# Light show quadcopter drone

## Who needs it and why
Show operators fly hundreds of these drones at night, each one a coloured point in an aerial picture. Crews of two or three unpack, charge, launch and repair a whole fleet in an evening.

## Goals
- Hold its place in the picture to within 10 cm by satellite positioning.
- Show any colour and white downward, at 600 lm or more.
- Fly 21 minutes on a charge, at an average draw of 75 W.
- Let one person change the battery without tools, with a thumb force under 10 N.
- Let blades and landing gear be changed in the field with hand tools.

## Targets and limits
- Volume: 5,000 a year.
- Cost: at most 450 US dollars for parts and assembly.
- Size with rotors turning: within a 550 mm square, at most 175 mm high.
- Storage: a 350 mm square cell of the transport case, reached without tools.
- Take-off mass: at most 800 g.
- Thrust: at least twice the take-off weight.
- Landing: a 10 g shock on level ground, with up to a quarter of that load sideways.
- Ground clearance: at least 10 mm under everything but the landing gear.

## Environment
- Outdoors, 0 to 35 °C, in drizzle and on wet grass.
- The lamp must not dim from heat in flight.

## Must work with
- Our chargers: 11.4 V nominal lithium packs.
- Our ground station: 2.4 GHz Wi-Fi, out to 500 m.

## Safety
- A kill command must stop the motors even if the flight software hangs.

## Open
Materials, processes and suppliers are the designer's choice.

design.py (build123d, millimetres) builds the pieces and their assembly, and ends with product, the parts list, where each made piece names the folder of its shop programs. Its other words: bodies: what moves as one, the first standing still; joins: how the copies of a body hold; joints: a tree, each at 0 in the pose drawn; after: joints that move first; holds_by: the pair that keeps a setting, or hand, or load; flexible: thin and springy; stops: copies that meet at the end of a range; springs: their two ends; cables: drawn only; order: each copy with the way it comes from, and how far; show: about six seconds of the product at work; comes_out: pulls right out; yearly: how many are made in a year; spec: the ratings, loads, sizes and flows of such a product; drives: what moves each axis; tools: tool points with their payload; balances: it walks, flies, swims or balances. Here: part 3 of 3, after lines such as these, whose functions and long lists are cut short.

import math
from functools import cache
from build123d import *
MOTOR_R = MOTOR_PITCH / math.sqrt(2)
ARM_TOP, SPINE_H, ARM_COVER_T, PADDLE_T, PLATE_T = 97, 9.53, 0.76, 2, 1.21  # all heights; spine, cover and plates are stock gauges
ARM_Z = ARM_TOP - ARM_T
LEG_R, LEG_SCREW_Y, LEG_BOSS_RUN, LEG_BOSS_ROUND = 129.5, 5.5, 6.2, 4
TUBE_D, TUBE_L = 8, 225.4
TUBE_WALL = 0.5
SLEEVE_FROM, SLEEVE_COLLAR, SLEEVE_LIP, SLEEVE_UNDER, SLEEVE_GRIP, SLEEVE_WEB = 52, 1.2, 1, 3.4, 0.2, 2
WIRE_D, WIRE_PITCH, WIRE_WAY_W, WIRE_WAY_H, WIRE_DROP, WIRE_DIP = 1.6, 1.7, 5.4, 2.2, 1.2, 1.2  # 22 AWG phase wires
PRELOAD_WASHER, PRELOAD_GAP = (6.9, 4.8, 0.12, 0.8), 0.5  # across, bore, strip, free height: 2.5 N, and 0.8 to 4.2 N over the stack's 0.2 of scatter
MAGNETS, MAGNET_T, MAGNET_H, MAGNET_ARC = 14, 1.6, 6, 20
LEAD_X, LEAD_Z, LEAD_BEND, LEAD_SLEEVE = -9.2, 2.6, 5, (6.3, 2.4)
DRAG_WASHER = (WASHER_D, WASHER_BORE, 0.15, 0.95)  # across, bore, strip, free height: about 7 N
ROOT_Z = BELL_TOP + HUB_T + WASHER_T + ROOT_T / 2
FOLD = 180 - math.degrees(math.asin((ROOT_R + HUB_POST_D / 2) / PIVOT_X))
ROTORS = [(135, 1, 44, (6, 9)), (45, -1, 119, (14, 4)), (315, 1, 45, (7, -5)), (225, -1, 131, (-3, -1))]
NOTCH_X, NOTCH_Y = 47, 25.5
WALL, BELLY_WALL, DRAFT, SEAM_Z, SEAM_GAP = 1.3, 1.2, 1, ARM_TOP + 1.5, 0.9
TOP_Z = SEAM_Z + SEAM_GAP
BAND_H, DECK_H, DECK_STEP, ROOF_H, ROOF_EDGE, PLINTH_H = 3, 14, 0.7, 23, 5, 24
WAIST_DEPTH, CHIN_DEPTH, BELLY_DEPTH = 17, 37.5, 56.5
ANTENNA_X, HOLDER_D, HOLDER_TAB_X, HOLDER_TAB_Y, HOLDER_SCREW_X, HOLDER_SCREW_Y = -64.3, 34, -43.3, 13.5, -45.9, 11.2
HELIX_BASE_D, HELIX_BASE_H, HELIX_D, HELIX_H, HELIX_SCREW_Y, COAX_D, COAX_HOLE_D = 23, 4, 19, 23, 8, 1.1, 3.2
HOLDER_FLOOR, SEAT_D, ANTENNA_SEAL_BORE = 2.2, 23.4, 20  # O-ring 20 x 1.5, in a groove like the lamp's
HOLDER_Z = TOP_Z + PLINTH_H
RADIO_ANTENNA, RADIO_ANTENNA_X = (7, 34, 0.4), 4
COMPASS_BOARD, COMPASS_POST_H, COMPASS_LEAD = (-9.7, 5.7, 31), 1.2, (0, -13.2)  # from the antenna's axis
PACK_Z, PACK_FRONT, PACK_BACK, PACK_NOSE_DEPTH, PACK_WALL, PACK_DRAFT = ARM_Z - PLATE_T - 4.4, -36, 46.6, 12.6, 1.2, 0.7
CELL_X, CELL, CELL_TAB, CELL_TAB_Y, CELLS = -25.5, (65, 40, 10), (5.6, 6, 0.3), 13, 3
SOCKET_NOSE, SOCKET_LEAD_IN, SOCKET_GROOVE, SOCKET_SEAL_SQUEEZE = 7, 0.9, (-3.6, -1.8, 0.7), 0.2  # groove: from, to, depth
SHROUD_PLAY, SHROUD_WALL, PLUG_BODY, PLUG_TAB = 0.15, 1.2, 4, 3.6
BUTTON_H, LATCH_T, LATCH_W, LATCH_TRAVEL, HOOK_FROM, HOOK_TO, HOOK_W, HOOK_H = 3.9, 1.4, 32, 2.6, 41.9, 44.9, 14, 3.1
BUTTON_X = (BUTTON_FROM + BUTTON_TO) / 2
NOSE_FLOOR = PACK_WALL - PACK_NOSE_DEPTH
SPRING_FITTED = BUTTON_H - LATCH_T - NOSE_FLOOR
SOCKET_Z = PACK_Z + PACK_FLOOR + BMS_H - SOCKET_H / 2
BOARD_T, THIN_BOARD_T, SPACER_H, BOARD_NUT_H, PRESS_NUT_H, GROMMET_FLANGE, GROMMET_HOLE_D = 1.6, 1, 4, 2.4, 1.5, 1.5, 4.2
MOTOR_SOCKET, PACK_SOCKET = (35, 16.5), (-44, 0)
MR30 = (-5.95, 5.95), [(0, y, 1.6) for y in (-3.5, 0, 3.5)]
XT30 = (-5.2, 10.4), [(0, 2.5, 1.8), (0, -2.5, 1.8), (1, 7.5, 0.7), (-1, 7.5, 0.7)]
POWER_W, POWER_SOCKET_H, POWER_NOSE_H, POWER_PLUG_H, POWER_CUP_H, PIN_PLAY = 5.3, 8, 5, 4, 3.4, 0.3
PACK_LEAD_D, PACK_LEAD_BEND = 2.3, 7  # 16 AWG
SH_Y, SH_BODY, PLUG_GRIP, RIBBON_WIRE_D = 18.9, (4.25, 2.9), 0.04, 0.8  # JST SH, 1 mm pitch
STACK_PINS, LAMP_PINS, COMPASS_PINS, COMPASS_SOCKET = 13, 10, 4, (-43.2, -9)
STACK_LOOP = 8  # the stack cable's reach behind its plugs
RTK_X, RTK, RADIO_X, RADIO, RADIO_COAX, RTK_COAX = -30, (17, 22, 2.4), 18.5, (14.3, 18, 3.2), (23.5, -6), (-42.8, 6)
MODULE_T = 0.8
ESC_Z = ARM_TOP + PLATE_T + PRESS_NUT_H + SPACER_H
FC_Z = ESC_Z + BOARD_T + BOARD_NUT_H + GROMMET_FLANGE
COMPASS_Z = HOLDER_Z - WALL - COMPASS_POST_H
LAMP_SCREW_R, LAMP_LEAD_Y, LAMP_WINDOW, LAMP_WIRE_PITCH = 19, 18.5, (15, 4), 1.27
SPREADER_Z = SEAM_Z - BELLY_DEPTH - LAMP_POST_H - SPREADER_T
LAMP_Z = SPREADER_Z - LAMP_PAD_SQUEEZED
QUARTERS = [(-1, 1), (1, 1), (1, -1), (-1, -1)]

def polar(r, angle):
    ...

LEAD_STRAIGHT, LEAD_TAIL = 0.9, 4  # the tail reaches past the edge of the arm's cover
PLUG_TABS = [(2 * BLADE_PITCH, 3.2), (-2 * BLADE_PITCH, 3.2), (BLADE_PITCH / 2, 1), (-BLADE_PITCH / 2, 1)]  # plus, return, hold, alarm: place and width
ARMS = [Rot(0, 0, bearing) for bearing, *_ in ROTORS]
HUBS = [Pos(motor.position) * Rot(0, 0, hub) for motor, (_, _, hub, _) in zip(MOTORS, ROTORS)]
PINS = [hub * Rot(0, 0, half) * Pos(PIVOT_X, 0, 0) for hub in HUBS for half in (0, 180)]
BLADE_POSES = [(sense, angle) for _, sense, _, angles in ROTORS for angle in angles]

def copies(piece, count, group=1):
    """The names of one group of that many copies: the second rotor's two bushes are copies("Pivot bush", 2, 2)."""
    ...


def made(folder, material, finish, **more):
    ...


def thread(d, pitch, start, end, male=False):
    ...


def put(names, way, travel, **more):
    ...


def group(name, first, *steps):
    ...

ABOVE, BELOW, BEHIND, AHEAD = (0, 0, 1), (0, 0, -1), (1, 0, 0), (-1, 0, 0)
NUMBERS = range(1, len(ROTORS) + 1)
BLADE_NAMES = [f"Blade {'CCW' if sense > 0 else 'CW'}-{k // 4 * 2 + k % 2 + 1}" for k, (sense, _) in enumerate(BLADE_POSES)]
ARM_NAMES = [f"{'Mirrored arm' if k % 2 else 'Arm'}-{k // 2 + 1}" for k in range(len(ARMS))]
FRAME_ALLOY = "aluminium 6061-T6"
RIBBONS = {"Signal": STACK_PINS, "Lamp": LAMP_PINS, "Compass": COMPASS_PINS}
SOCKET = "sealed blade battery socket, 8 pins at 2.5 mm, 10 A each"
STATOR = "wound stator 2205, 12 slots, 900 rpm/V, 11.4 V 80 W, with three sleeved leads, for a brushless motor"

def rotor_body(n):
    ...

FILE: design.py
def corner_joins(n):
    return [[f"Root sleeve-{n}", ARM_NAMES[n - 1], "press"], [f"Foot-{n}", f"Leg-{n}", "glue"],
            [f"Arm cover-{n}", ARM_NAMES[n - 1], "glue"],  # toughened two-part epoxy on abraded faces, cured on pins through the screw holes
            # the inserts are knurled and melted in
            *([c, f"Tube saddle-{n}", "press"] for c in copies("Saddle insert", 2, n)), *([c, f"Leg-{n}", "press"] for c in copies("Leg insert", 2, n)),
            [f"Bearing outer ring-{2 * n - 1}", f"Motor base-{n}", "press"],  # the upper outer ring slides, with a film of grease
            # a light push fit, size on size, so that the rotor lifts out once its clip is off
            *([c, f"Motor shaft-{n}", "press"] for c in copies("Bearing inner ring", 2, n)),
            [f"Stator-{n}", f"Motor base-{n}", "glue"], [f"Motor shaft-{n}", f"Motor bell-{n}", "press"], [f"Flux ring-{n}", f"Motor bell-{n}", "glue"],
            *([c, f"Flux ring-{n}", "glue"] for c in (f"Magnet cage-{n}", *copies("Magnet", MAGNETS, n))), [f"Shaft clip-{n}", f"Motor shaft-{n}", "snap"],
            [f"Motor socket-{n}", "Speed controller-1", "solder"], [f"Motor plug-{n}", f"Motor socket-{n}", "press"]]


def arm_steps(n):
    """Builds motor n and its leg, and mounts both on their arm. The bell is balanced with putty once its magnets are in; the leads get their plug once they are through the sleeve.
    The upper bearing goes on the shaft first, so that an anvil backs each inner ring as it is pressed."""
    low, high = 2 * n - 1, 2 * n
    bearing, _, hub, _ = ROTORS[n - 1]
    return [group(f"bell {n}", f"Motor bell-{n}", put(f"Motor shaft-{n}", ABOVE, 22), put(f"Flux ring-{n}", BELOW, 10), put(f"Magnet cage-{n}", BELOW, 10),
                  put(copies("Magnet", MAGNETS, n), BELOW, 10), put(f"Shim-{high}", BELOW, 20), put([f"Bearing outer ring-{high}", f"Bearing inner ring-{high}"], BELOW, 20)),
            group(f"motor {n}", f"Motor base-{n}", put([f"Bearing outer ring-{low}", f"Bearing inner ring-{low}"], BELOW, 6), put(f"Preload washer-{n}", ABOVE, 6),
                  put([f"Stator-{n}", f"Winding-{n}", f"Lead sleeve-{n}"], ABOVE, 22), put(f"@bell {n}", ABOVE, 20), put(f"Shim-{low}", BELOW, 5), put(f"Shaft clip-{n}", (*polar(-1, hub), 0), 8)),
            group(f"leg {n}", f"Leg-{n}", put(copies("Leg insert", 2, n), ABOVE, 8), put(f"Foot-{n}", BELOW, 12)),
            group(f"saddle {n}", f"Tube saddle-{n}", put(copies("Saddle insert", 2, n), ABOVE, 8)),
            group(f"arm {n}", ARM_NAMES[n - 1], put(f"Arm cover-{n}", BELOW, 5), put(f"Root sleeve-{n}", (*polar(-1, bearing), 0), 82), put(f"@motor {n}", ABOVE, 15),
                  put(copies("Motor screw", 4, n), BELOW, 12), put(f"@leg {n}", BELOW, 10), put(copies("Leg screw", 2, n), ABOVE, 12))]


def phase_wire(n, k):
    """From the winding, down through the window, under the arm through the leg's head and the sleeve, in a dip clear of the arm's edge, and up into its cup of the motor plug."""
    (i, j), arm, z = QUARTERS[n - 1], ARMS[n - 1], ARM_Z - WIRE_DROP
    side, bend = (k - 1) * WIRE_PITCH * i * j, MOTOR_R + LEAD_X - LEAD_STRAIGHT
    run = [(MOTOR_R + LEAD_X, ARM_TOP + LEAD_Z, 0), (bend, ARM_TOP + LEAD_Z, 0), (bend - LEAD_BEND, ARM_TOP + LEAD_Z - LEAD_BEND, 90), (bend - LEAD_BEND, z + LEAD_BEND, 90),
           (bend - 2 * LEAD_BEND, z, 0), (LEG_R, z, 0), (SLEEVE_FROM, z, 0)]
    way = [["frame", list((arm * Pos(r, side, h)).position), list(Vector(-polar(1, fall)[0], 0, -polar(1, fall)[1]).rotate(Axis.Z, ROTORS[n - 1][0]))] for r, h, fall in run]
    (x, y), out, cup = MOTOR_SOCKET, (2 - k) * WIRE_PITCH, MR30[1][k][1]
    low, top = z - WIRE_DIP, ESC_Z - POWER_SOCKET_H - POWER_PLUG_H - POWER_CUP_H
    lane = [((x + out - 0.5, y + 13, low), (out / 20, -1, 0)), ((x + out, y + cup + LEAD_BEND, low), (0, -1, 0)), ((x, y + cup, top), (-out / 6, -0.3, 1))]
    return {"d": WIRE_D, "finish": "black rubber", "through": [*way, *(["frame", [i * a, j * b, c], [i * u, j * v, w]] for (a, b, c), (u, v, w) in lane)]}


def cable(d, finish, *points):
    return {"d": d, "finish": finish, "through": [["frame", list(at), list(way)] for at, way in points]}


def stack_wire(x):
    """A hairpin, which lets either plug be drawn and leaves the flight controller free on its dampers."""
    r, tip = (FC_PLUG_Z - ESC_PLUG_Z) / 2, -PLUG_BACK - STACK_LOOP
    return cable(RIBBON_WIRE_D, "grey plastic", ((x, -PLUG_BACK, ESC_PLUG_Z), (0, -1, 0)), ((x, tip + r, ESC_PLUG_Z), (0, -1, 0)), ((x, tip, ESC_PLUG_Z + r), ABOVE),
                 ((x, tip + r, FC_PLUG_Z), (0, 1, 0)), ((x, -PLUG_BACK, FC_PLUG_Z), (0, 1, 0)))


def lamp_wire(x):
    """Down beside the battery, and through the belly and the heat spreader."""
    end, floor = x * LAMP_WIRE_PITCH, SEAM_Z - BELLY_DEPTH + BELLY_WALL
    return cable(RIBBON_WIRE_D, "grey plastic", ((x, PLUG_BACK, FC_PLUG_Z), (0, 1, 0)), ((x, PLUG_BACK + 5, FC_PLUG_Z - 5), BELOW), ((x, PLUG_BACK + 2, floor + 6), BELOW),
                 ((end, LAMP_LEAD_Y + 3, floor + 1.1), (0, -1, -0.2)), ((end, LAMP_LEAD_Y, floor - 2.5), BELOW), ((end, LAMP_LEAD_Y, LAMP_Z), BELOW))


def pack_lead(k):
    """From the battery plug's tab to its cup of the supply plug, in a loop in the nose that lets the belly be lowered. Plus and return lie side by side."""
    (x, y, d), tab_y, r = XT30[1][k], PLUG_TABS[k][0], PACK_LEAD_BEND
    tab_x, z = PACK_FRONT - SOCKET_NOSE - PLUG_BODY - PLUG_TAB / 2, ESC_Z - POWER_SOCKET_H - POWER_PLUG_H - POWER_CUP_H / 2 - x * 0.6
    lane, low = (PACK_LEAD_D / 2 + 0.1) * (1, -1, 2.5, 3.3)[k], SOCKET_Z - 5 - 2 * (k > 1)
    return cable(PACK_LEAD_D if k < 2 else RIBBON_WIRE_D, ("red rubber", "black rubber", "grey plastic", "grey plastic")[k], ((tab_x, tab_y, SOCKET_Z - 0.4), BELOW),
                 ((tab_x, (tab_y + lane) / 2, low), BELOW), ((tab_x - r, lane, low - r), AHEAD), ((tab_x - 2 * r, lane, low), ABOVE), ((tab_x - 2 * r, lane, z - r), ABOVE),
                 ((tab_x - r, (lane + y) / 2, z), BEHIND), ((PACK_SOCKET[0] + x - d / 2, y, z), BEHIND))


def compass_wire(step):
    """Hangs in a loop in the nose, like the helix's lead."""
    (x, y), top, low = COMPASS_SOCKET, ANTENNA_X + COMPASS_LEAD[0] + step * LAMP_WIRE_PITCH, ARM_Z - 2
    back, lane = x - SH_BODY[0] / 2 - 2, COMPASS_LEAD[1] + step
    return cable(RIBBON_WIRE_D, "grey plastic", ((top, COMPASS_LEAD[1], COMPASS_Z - THIN_BOARD_T), BELOW), ((ANTENNA_X, lane, low + 10), BELOW), ((ANTENNA_X, lane, low), BELOW),
                 ((ANTENNA_X + 6, lane, low - 6), BEHIND), ((ANTENNA_X + 12, lane, low), ABOVE), ((back - 4, y + step, FC_PLUG_Z - 4), ABOVE), ((back, y + step, FC_PLUG_Z), BEHIND))


def helix_lead():
    """Hangs in a loop in the nose, which sheds drops and lets the upper shell be lifted to reach the plug."""
    (x, y), z, low = RTK_COAX, FC_TOP + 1.7, ARM_Z - 2
    return cable(COAX_D, "black plastic", ((ANTENNA_X, 0, HOLDER_Z + HOLDER_FLOOR), BELOW), ((ANTENNA_X, 0, COMPASS_Z - 4), BELOW), ((ANTENNA_X, 2 * y, low), BELOW),
                 ((ANTENNA_X + 6, 2 * y, low - 6), BEHIND), ((ANTENNA_X + 12, 2 * y, low), ABOVE), ((ANTENNA_X + 12, y, z - 6), ABOVE), ((ANTENNA_X + 18, y, z), BEHIND), ((x - 1.3, y, z), BEHIND))


def radio_lead():
    """Lies in a hairpin under the roof, with the same slack."""
    (x, y), z, top = RADIO_COAX, FC_TOP + MODULE_T + 1.7, ROOF_INSIDE - RADIO_ANTENNA[2] - COAX_D / 2
    return cable(COAX_D, "black plastic", ((x + 1.3, y, z), BEHIND), ((x + 5.5, y + 4, z + 1), (0, 1, 0.2)), ((x + 1.3, y + 8, z + 2.2), AHEAD), ((-x, y + 8, z + 3), AHEAD),
                 ((-x - 5, y + 13, z + 5), (0, 1, 0.4)), ((-x, y + 18, top), BEHIND), ((RADIO_ANTENNA_X, y + 18, top), BEHIND))


PLUG_BACK, FC_TOP = SH_Y + SH_BODY[0] / 2 + 2, FC_Z + BOARD_T
ESC_PLUG_Z, FC_PLUG_Z, ROOF_INSIDE = ESC_Z + BOARD_T + SH_BODY[1] / 2, FC_TOP + SH_BODY[1] / 2, TOP_Z + ROOF_H - WALL

product = {
    "name": "Light show quadcopter",
    "yearly": 5000,
    "pieces": {
        "Arm": made("arm", FRAME_ALLOY, "black anodised"),
        "Mirrored arm": made("mirrored_arm", FRAME_ALLOY, "black anodised"),
        "Arm cover": made("arm_cover", FRAME_ALLOY, "black anodised"),
        "Centre plate": made("centre_plate", FRAME_ALLOY, "black anodised"),
        "Clamp plate": made("clamp_plate", FRAME_ALLOY, "black anodised"),
        "Tube saddle": made("tube_saddle", "PA6-GF30", "#232326 plastic"),
        "Root sleeve": made("root_sleeve", "TPU", "#28282b plastic"),
        "Leg": made("leg", "PA6-GF30", "#28282b plastic"),
        "Foot": made("foot", "TPU", "black rubber"),
        "Motor base": made("motor_base", "aluminium 6061-T6", "black anodised"),
        "Motor bell": made("motor_bell", "aluminium 6061-T6", "aluminium"),
        "Motor shaft": made("motor_shaft", "stainless steel 420", "stainless steel"),
        "Flux ring": made("flux_ring", "mild steel S235", "zinc steel"),
        "Magnet cage": made("magnet_cage", "PA6-GF30", "#28282b plastic"),
        "Lower hub": made("lower_hub", "PA6-GF30", "#28282b plastic"),
        "Hub plate": made("hub_plate", "PA6-GF30", "#28282b plastic"),
        "Pivot bush": made("pivot_bush", "brass C360", "brass"),
        # Tinted nylon fills the thin trailing edge, where polycarbonate would freeze off
        "Blade CCW": made("blade_ccw", "PA6", "#b4b4b2 translucent plastic"),
        "Blade CW": made("blade_cw", "PA6", "#b4b4b2 translucent plastic"),
        "Upper shell": made("upper_shell", "PC-ABS", "#2c2c30 plastic"),
        "Lower shell": made("lower_shell", "PC-ABS", "#2c2c30 plastic"),
        "Shell gasket": made("shell_gasket", "silicone", "black rubber"),
        "Antenna holder": made("antenna_holder", "PC-ABS", "#232326 plastic"),
        "Antenna cap": made("antenna_cap", "PC-ABS", "#2c2c30 plastic"),
        "Heat spreader": made("heat_spreader", "aluminium 5052-H32", "aluminium"),
        "Fin pack": made("fin_pack", "aluminium 3003-H14", "aluminium"),
        "Thermal pad": made("thermal_pad", "silicone", "grey rubber"),
        "Lamp grommet": made("lamp_grommet", "silicone", "black rubber"),
        "Diffuser": made("diffuser", "PC", "opal white translucent plastic"),
        "Battery case": made("battery_case", "PC-ABS V0", "#2c2c30 plastic"),
        "Battery lid": made("battery_lid", "PC-ABS V0", "#2c2c30 plastic"),
        "Battery latch": made("battery_latch", "acetal (POM)", "#232326 plastic"),
        "Latch spring": made("latch_spring", "stainless steel 304", "stainless steel"),
        "Cell pad": made("cell_pad", "foam", "black foam"),
        "End pad": made("end_pad", "foam", "black foam"),
        "Speed controller": made("speed_controller", "FR4", "green"),
        "Flight controller": made("flight_controller", "FR4", "green"),
        "Compass board": made("compass_board", "FR4", "green"),
        "Lamp board": made("lamp_board", "FR4", "white"),
        "Protection board": made("protection_board", "FR4", "green"),
        "Brace tube": {"bought": f"stock roll-wrapped 3K woven carbon tube {TUBE_D} x {TUBE_D - 2 * TUBE_WALL:g}, cut to {TUBE_L}", "material": "carbon fibre epoxy", "finish": "#333336 plastic", "grams": 4.1},
        "Stator": {"bought": STATOR, "material": "electrical steel M270-35A", "finish": "steel", "grams": 6},
        "Winding": {"bought": STATOR, "material": "copper", "finish": "copper", "grams": 4},
        "Lead sleeve": {"bought": STATOR, "material": "rubber", "finish": "black rubber", "grams": 0.1},
        "Magnet": {"bought": "arc magnet N48SH 4.5 x 6 x 1.6", "material": "neodymium", "finish": "nickel", "grams": 0.3},
        "Bearing outer ring": {"bought": "BEARING 683"},
        "Bearing inner ring": {"bought": "BEARING 683"},
        "Shim": {"bought": "shim ring 3 x 4.3 x 0.5", "material": "stainless steel 304", "finish": "stainless steel", "grams": 0.03},
        "Shaft clip": {"bought": "DIN6799 2.3"},
        "Preload washer": {"bought": "bearing preload wave washer {1} x {0} x {2}, free height {3}, 8.4 N/mm".format(*PRELOAD_WASHER), "material": "stainless spring steel 301", "finish": "stainless steel", "grams": 0.018, "flexible": True},
        "Wave washer": {"bought": "light wave spring washer {1} x {0} x {2}, free height {3}, 17 N/mm".format(*DRAG_WASHER), "material": "stainless steel 304", "finish": "stainless steel", "grams": 0.06, "flexible": True},
        "Thrust washer": {"bought": "PTFE washer 4.3 x 9 x 0.5", "material": "PTFE", "finish": "black plastic", "grams": 0.05},
        "Pivot screw": {"bought": "slotted pan head screw ISO 1580 M2.5 x 12, A2, with locking patch", "material": "stainless steel 304", "finish": "stainless steel", "grams": 0.6, "threads": [thread(2.5, 0.45, (0, 0, 0), (0, 0, -12), True)]},
        "Press nut": {"bought": "CLINCH M3"},
        # The metric screws all come with a locking patch
        "Stack screw": {"bought": "ISO7380 M3x32", "finish": "stainless steel"},  # tight in its press nut, it stands as a stud for the boards
        "Root screw": {"bought": "ISO7380 M3x14", "finish": "stainless steel"},
        "Motor screw": {"bought": "ISO7380 M3x6", "finish": "stainless steel"},
        "Saddle screw": {"bought": "ISO4762 M2x6", "finish": "stainless steel"},
        "Saddle insert": {"bought": "INSERT M2x4"},
        "Leg screw": {"bought": "ISO4762 M2x14", "finish": "stainless steel"},
        "Leg insert": {"bought": "INSERT M2x4"},
        "Helix screw": {"bought": "ISO4762 M2x8", "finish": "stainless steel"},
        "Stack nut": {"bought": "ISO10511 M3"},
        "Shell screw": {"bought": "TAPPING 2.2x13"},
        "Diffuser screw": {"bought": "TAPPING 2.2x9.5"},
        "Plug screw": {"bought": "TAPPING 2.2x9.5"},
        "Holder screw": {"bought": "TAPPING 2.2x6.5"},
        "Lamp screw": {"bought": "TAPPING 2.2x9.5"},
        "Lamp seal": {"bought": "ORING 52x1.5", "material": "silicone"},  # 50 Shore A, soft enough for the diffuser's plastic flange
        "Antenna seal": {"bought": "ORING 20x1.5"},
        "Sealing washer": {"bought": "NYLON M2"},
        "Stack spacer": {"bought": "nylon spacer 3.2 x 5.6 x 4", "material": "PA6", "finish": "white plastic", "grams": 0.08},
        "Board nut": {"bought": "nylon hexagon nut M3", "material": "PA6", "finish": "white plastic", "grams": 0.05, "threads": [thread(3, 0.5, (0, 0, 0), (0, 0, BOARD_NUT_H))]},
        "Damper grommet": {"bought": "silicone damper grommet M3", "material": "silicone", "finish": "blue rubber", "grams": 0.07},
        "RTK receiver": {"bought": "RTK satellite receiver module ZED-F9P, 3.3 V 0.4 W", "finish": "nickel", "grams": 2},
        "Radio module": {"bought": "Wi-Fi module ESP32-C3-WROOM-02U, 3.3 V 1 W", "finish": "nickel", "grams": 1.5},
        **{f"{name} socket": {"bought": f"socket JST SM{pins:02d}B-SRSS, {pins} pins, 1 A each", "material": "PA6", "finish": "white plastic", "grams": pins / 50} for name, pins in RIBBONS.items()},
        **{f"{name} plug": {"bought": f"keyed plug JST SHR-{pins:02d}V, {pins} pins, 1 A each", "material": "PA6", "finish": "white plastic", "grams": pins / 100} for name, pins in RIBBONS.items()},
        "Motor socket": {"bought": "board socket Amass MR30PB, 3 pins, 15 A", "material": "PA6", "finish": "yellow plastic", "grams": 0.9},
        "Motor plug": {"bought": "keyed plug Amass MR30, 3 pins, 15 A", "material": "PA6", "finish": "yellow plastic", "grams": 1},
        "Supply socket": {"bought": "board socket Amass XT30 (2+2), 15 A, 30 A peak, with two signal pins", "material": "PA6", "finish": "yellow plastic", "grams": 1.2},
        "Supply plug": {"bought": "keyed plug Amass XT30 (2+2), 15 A, 30 A peak, with two signal pins", "material": "PA6", "finish": "yellow plastic", "grams": 1.3},
        "Coax socket": {"bought": "U.FL socket", "material": "brass C260", "finish": "gold", "grams": 0.02},
        "Coax plug": {"bought": "U.FL plug", "material": "brass C260", "finish": "gold", "grams": 0.05},
        "Helix antenna": {"bought": "active helix antenna element, L1 and L2, 3.3 V", "finish": "copper", "grams": 7, "threads": [thread(2, 0.4, (0, y, 0), (0, y, HELIX_BASE_H)) for y in (HELIX_SCREW_Y, -HELIX_SCREW_Y)]},
        "Radio antenna": {"bought": "self-adhesive flexible antenna 2.4 GHz, 34 x 7", "finish": "black plastic", "grams": 0.4},
        "Cell": {"bought": "lithium polymer pouch cell 104065, 3.8 V 3000 mAh 10C, 15C burst", "finish": "aluminium", "grams": 53},
        "Battery socket": {"bought": SOCKET, "material": "PA6-GF30 V0", "finish": "black plastic", "grams": 2.8},
        "Socket seal": {"bought": SOCKET, "material": "silicone", "finish": "red rubber", "grams": 0.1},
        "Battery plug": {"bought": "shrouded blade battery plug, 8 pins at 2.5 mm, 10 A each", "material": "PA6-GF30 V0", "finish": "black plastic", "grams": 3.4},
    },
    "bodies": {
        "frame": ["Centre plate-1"],
        **{f"rotor {n}": rotor_body(n) for n in NUMBERS},
        **{f"blade {k + 1}": [name] for k, name in enumerate(BLADE_NAMES)},
        "battery": ["Battery case-1", "Battery lid-1", "Latch spring-1", *copies("Cell", CELLS), "Cell pad-1", "End pad-1", "Protection board-1", "Battery socket-1", "Socket seal-1"],
        "latch": ["Battery latch-1"],
    },
    "joins": [
        *(join for n in NUMBERS for join in corner_joins(n)),
        *([nut, "Clamp plate-1", "press"] for nut in copies("Press nut", 8)),
        *([part, "Flight controller-1", "solder"] for part in ("RTK receiver-1", "Radio module-1", "Signal socket-2", "Lamp socket-1", "Compass socket-1", "Coax socket-1")),
        ["Signal socket-1", "Speed controller-1", "solder"], ["Supply socket-1", "Speed controller-1", "solder"], ["Coax socket-2", "Radio module-1", "solder"],
        # the signal and power plugs hold by friction and the coaxial ones snap on; each gets a dab of silicone against shaking
        *([f"{name} plug-{k + 1}", f"{name} socket-{k + 1}", "press"] for name, count in (("Signal", 2), ("Lamp", 1), ("Compass", 1), ("Supply", 1), ("Coax", 2)) for k in range(count)),
        *([pack, "Heat spreader-1", "glue"] for pack in copies("Fin pack", 2)),  # heat-conducting epoxy
        ["Antenna cap-1", "Antenna holder-1", "glue"], ["Radio antenna-1", "Upper shell-1", "glue"],
        ["Battery lid-1", "Battery case-1", "weld"],  # ultrasonic, on rim and bulkhead; the ridge that melts away is left off
        ["Battery socket-1", "Protection board-1", "solder"], ["Battery socket-1", "Battery case-1", "glue"],  # the socket is potted in its notch, all round
        # double-sided tape bonds the cells to each other and to the case's floor, so that the tabs carry no load
        ["Cell-1", "Battery case-1", "glue"], ["Cell-2", "Cell-1", "glue"], ["Cell-3", "Cell-2", "glue"], ["Cell pad-1", "Cell-3", "glue"], ["End pad-1", "Cell-2", "glue"],
        *([cell, "Protection board-1", "solder"] for cell in copies("Cell", CELLS)),
    ],
    "joints": [
        *({"name": f"rotor {n}", "type": "hinge", "on": "frame", "moves": f"rotor {n}", "at": list(hub.position), "axis": [0, 0, 1]} for n, hub in zip(NUMBERS, HUBS)),
        *({"name": f"fold {k + 1}", "type": "hinge", "on": f"rotor {k // 2 + 1}", "moves": f"blade {k + 1}", "at": list((pin * Pos(0, 0, ROOT_Z)).position), "axis": [0, 0, 1],
           "range": [-FOLD - angle, FOLD - angle], "holds_by": [f"Wave washer-{k + 1}", BLADE_NAMES[k]]} for k, (pin, (_, angle)) in enumerate(zip(PINS, BLADE_POSES))),
        {"name": "battery", "type": "slide", "on": "frame", "moves": "battery", "at": [NOTCH_X, 0, PACK_Z], "axis": [1, 0, 0], "range": [0, NOTCH_X - PACK_FRONT + SOCKET_NOSE + 2], "comes_out": True, "after": {"latch": LATCH_TRAVEL}},
        {"name": "latch", "type": "slide", "on": "battery", "moves": "latch", "at": [BUTTON_X, 0, PACK_Z], "axis": [0, 0, -1], "range": [0, LATCH_TRAVEL]},
    ],
    "stops": [
        *({"joint": f"fold {k + 1}", "at": end - angle, "between": [BLADE_NAMES[k], f"Lower hub-{k // 2 + 1}"]} for k, (_, angle) in enumerate(BLADE_POSES) for end in (-FOLD, FOLD)),
        {"joint": "battery", "at": 0, "between": ["Battery socket-1", "Battery plug-1"]},
        {"joint": "latch", "at": 0, "between": ["Battery latch-1", "Battery lid-1"]},
        {"joint": "latch", "at": LATCH_TRAVEL, "between": ["Battery latch-1", "Battery case-1"]},
    ],
    "springs": [{"copy": "Latch spring-1", "from": ["battery", [BUTTON_X, 0, PACK_Z + NOSE_FLOOR]], "to": ["latch", [BUTTON_X, 0, PACK_Z + NOSE_FLOOR + SPRING_FITTED]]}],
    # 900 rpm/V gives 0.0106 N m/A: 3.3 A at the rated torque, 7.5 A at the peak; at 7000 rpm a rotor asks 0.07 N m and lifts 4.7 N
    "drives": [{"joint": f"rotor {n}", "by": [f"Stator-{n}", f"Flux ring-{n}"], "rated": 0.035, "peak": 0.08, "speed": 42000, "brake": False} for n in NUMBERS],
    "tools": [{"on": "Heat spreader-1", "at": [0, 0, SPREADER_Z], "payload_kg": 0.033}],
    "balances": True,
    # Rails:
    #   11.4 V, 6 A in hover, 28 A peak: three cells, 40 A of fuses and the switches of the protection board, blade socket and plug, two 16 AWG leads, XT30 plug, speed controller
    #   11.4 V, 1.1 A: the lamp's own 2 A fuse on the speed controller, two pins each of the stack and lamp cables, lamp board
    #   11.4 V, 0.3 A: the flight controller's own 1 A fuse on the speed controller, one pin of the stack cable; three pins are the return of both
    #   11.4 V, 40 mA: the gate drivers, through the arming switch. The radio module pulls the arming line down with a pin of its own on the kill command,
    #     whatever the flight processor does, and a watchdog resets a flight processor that hangs
    #   4 x 0.47 A: a constant-current converter for each colour on the lamp board; its thermistor reports to the flight controller, which dims the lamp from 75 C
    #   3.3 V, 0.8 A: converter on the flight controller, for its processor, sensors, memory, receiver, radio, the compass board and the helix's amplifier
    #   3.3 V, 40 mA: regulator on the speed controller, for its four processors
    # While armed, the hold wire keeps the pack's discharge switch shut; a weak or hot cell then only drops the alarm wire, and the craft lands.
    # Disarmed, a transistor of its own opens the hold wire and a diode blocks the alarm wire, so that the pack can cut out in the craft.
    # Motors 1 to 4: one 12 A bridge each on the speed controller, an MR30 plug and three 22 AWG phase wires, 7.5 A peak; no brakes or encoders.
    # Inertial units and barometer sit on the flight controller, the compass on four wires in the nose; each antenna has its coaxial cable, whose shield is the return.
    # All boards are lacquered against damp.
    "cables": [
        *(phase_wire(n, k) for n in NUMBERS for k in range(3)),
        *(pack_lead(k) for k in range(len(PLUG_TABS))),
        *(wire(k - (pins - 1) / 2) for wire, pins in zip((stack_wire, lamp_wire, compass_wire), RIBBONS.values()) for k in range(pins)),
        helix_lead(), radio_lead(),
    ],
    "order": [
        *(step for n in NUMBERS for step in arm_steps(n)),
        group("clamp", "Clamp plate-1", put(copies("Press nut", 8), ABOVE, 5)),
        group("speed controller", "Speed controller-1", put("Signal socket-1", ABOVE, 5), put([*copies("Motor socket", 4), "Supply socket-1"], BELOW, 5), put("Signal plug-1", (0, -1, 0), 8)),
        group("flight controller", "Flight controller-1", put(["RTK receiver-1", "Radio module-1", "Signal socket-2", "Lamp socket-1", "Compass socket-1", "Coax socket-1"], ABOVE, 5), put("Coax socket-2", ABOVE, 5),
              put(copies("Damper grommet", 4), ABOVE, 8)),
        group("heat sink", "Heat spreader-1", put(copies("Fin pack", 2), ABOVE, 5)),
        group("belly", "Lower shell-1", put("@heat sink", BELOW, 12), put("Lamp grommet-1", BELOW, 10), put("Thermal pad-1", BELOW, 10), put("Lamp board-1", BELOW, 10),
              put(copies("Sealing washer", 3), BELOW, 10), put(copies("Lamp screw", 3), BELOW, 10), put("Lamp seal-1", BELOW, 10), put("Diffuser-1", BELOW, 10),
              put(copies("Diffuser screw", 4), BELOW, 25), put("Battery plug-1", ABOVE, 25), put(copies("Plug screw", 2), ABOVE, 30)),
        group("roof", "Upper shell-1", put("Antenna seal-1", ABOVE, 5), put("Antenna holder-1", ABOVE, 10), put(copies("Holder screw", 2), BELOW, 35),
              put("Helix antenna-1", ABOVE, 10), put("Compass board-1", BELOW, 30), put(copies("Helix screw", 2), BELOW, 35), put("Antenna cap-1", ABOVE, 32), put("Radio antenna-1", BELOW, 30), put("Shell gasket-1", BELOW, 10)),
        group("protector", "Protection board-1", put(["Battery socket-1", "Socket seal-1"], AHEAD, 10)),
        group("cells", "Cell-1", put("Cell-2", ABOVE, 5), put("Cell-3", ABOVE, 5), put("Cell pad-1", ABOVE, 5), put("End pad-1", AHEAD, 8), put("@protector", AHEAD, 8)),
        group("battery", "Battery case-1", put("@cells", ABOVE, 38), put("Latch spring-1", ABOVE, 15), put("Battery latch-1", ABOVE, 15), put("Battery lid-1", ABOVE, 8)),
        group("frame", "Centre plate-1", *(put(f"@arm {n}", ABOVE, 10) for n in NUMBERS), put("@clamp", ABOVE, 10), put([*copies("Stack screw", 4), *copies("Root screw", 4)], BELOW, 30),
              put(copies("Brace tube", 2), ABOVE, 30), *(put(f"@saddle {n}", ABOVE, 30) for n in NUMBERS), put(copies("Saddle screw", 8), BELOW, 12)),
        group("craft", "@frame", put(copies("Stack spacer", 4), ABOVE, 20), put("@speed controller", ABOVE, 20), put(copies("Board nut", 4), ABOVE, 15),
              put([*copies("Motor plug", 4), "Supply plug-1"], BELOW, 6), put("@belly", BELOW, 80), put("@flight controller", ABOVE, 15), put(copies("Stack nut", 4), ABOVE, 8),
              put("Signal plug-2", (0, -1, 0), 8), put("Lamp plug-1", (0, 1, 0), 8), put("Compass plug-1", AHEAD, 6), put(copies("Coax plug", 2), ABOVE, 5),
              put("@roof", ABOVE, 35), put(copies("Shell screw", 4), BELOW, 80),
              put(copies("Lower hub", 4), ABOVE, 12), put(copies("Pivot bush", 8), ABOVE, 12), put(copies("Wave washer", 8), ABOVE, 10), put(BLADE_NAMES, ABOVE, 12),
              put(copies("Thrust washer", 8), ABOVE, 6), put(copies("Hub plate", 4), ABOVE, 6), put(copies("Pivot screw", 8), ABOVE, 15)),
        # Craft and battery slide together last; the wall above the mouth presses the hook down on the way.
        {"put": ["@battery"]}, put("@craft", AHEAD, 105, aside={"Battery latch-1": [0, 0, -LATCH_TRAVEL]}),
    ],
    "show": [
        {"move": {"latch": LATCH_TRAVEL}, "seconds": 0.2}, {"move": {"battery": 50}, "seconds": 0.5}, {"move": {"battery": 0}, "seconds": 0.5}, {"move": {"latch": 0}, "seconds": 0.2},
        {"move": {f"fold {k + 1}": -sense * 70 for k, (sense, _) in enumerate(BLADE_POSES)}, "seconds": 0.6},
        {"move": {**{f"fold {k + 1}": -angle for k, (_, angle) in enumerate(BLADE_POSES)}, **{f"rotor {n}": 360 * r[1] for n, r in zip(NUMBERS, ROTORS)}}, "seconds": 1.2},
        {"light": True, "seconds": 0.3},
        {"move": {f"rotor {n}": 2880 * r[1] for n, r in zip(NUMBERS, ROTORS)}, "seconds": 3, "steady": True},
    ],
    "spec": {"grams": 620, "size": [None, None, 156], "volts": 11.4, "watts": 75, "run_hours": 0.35},
}
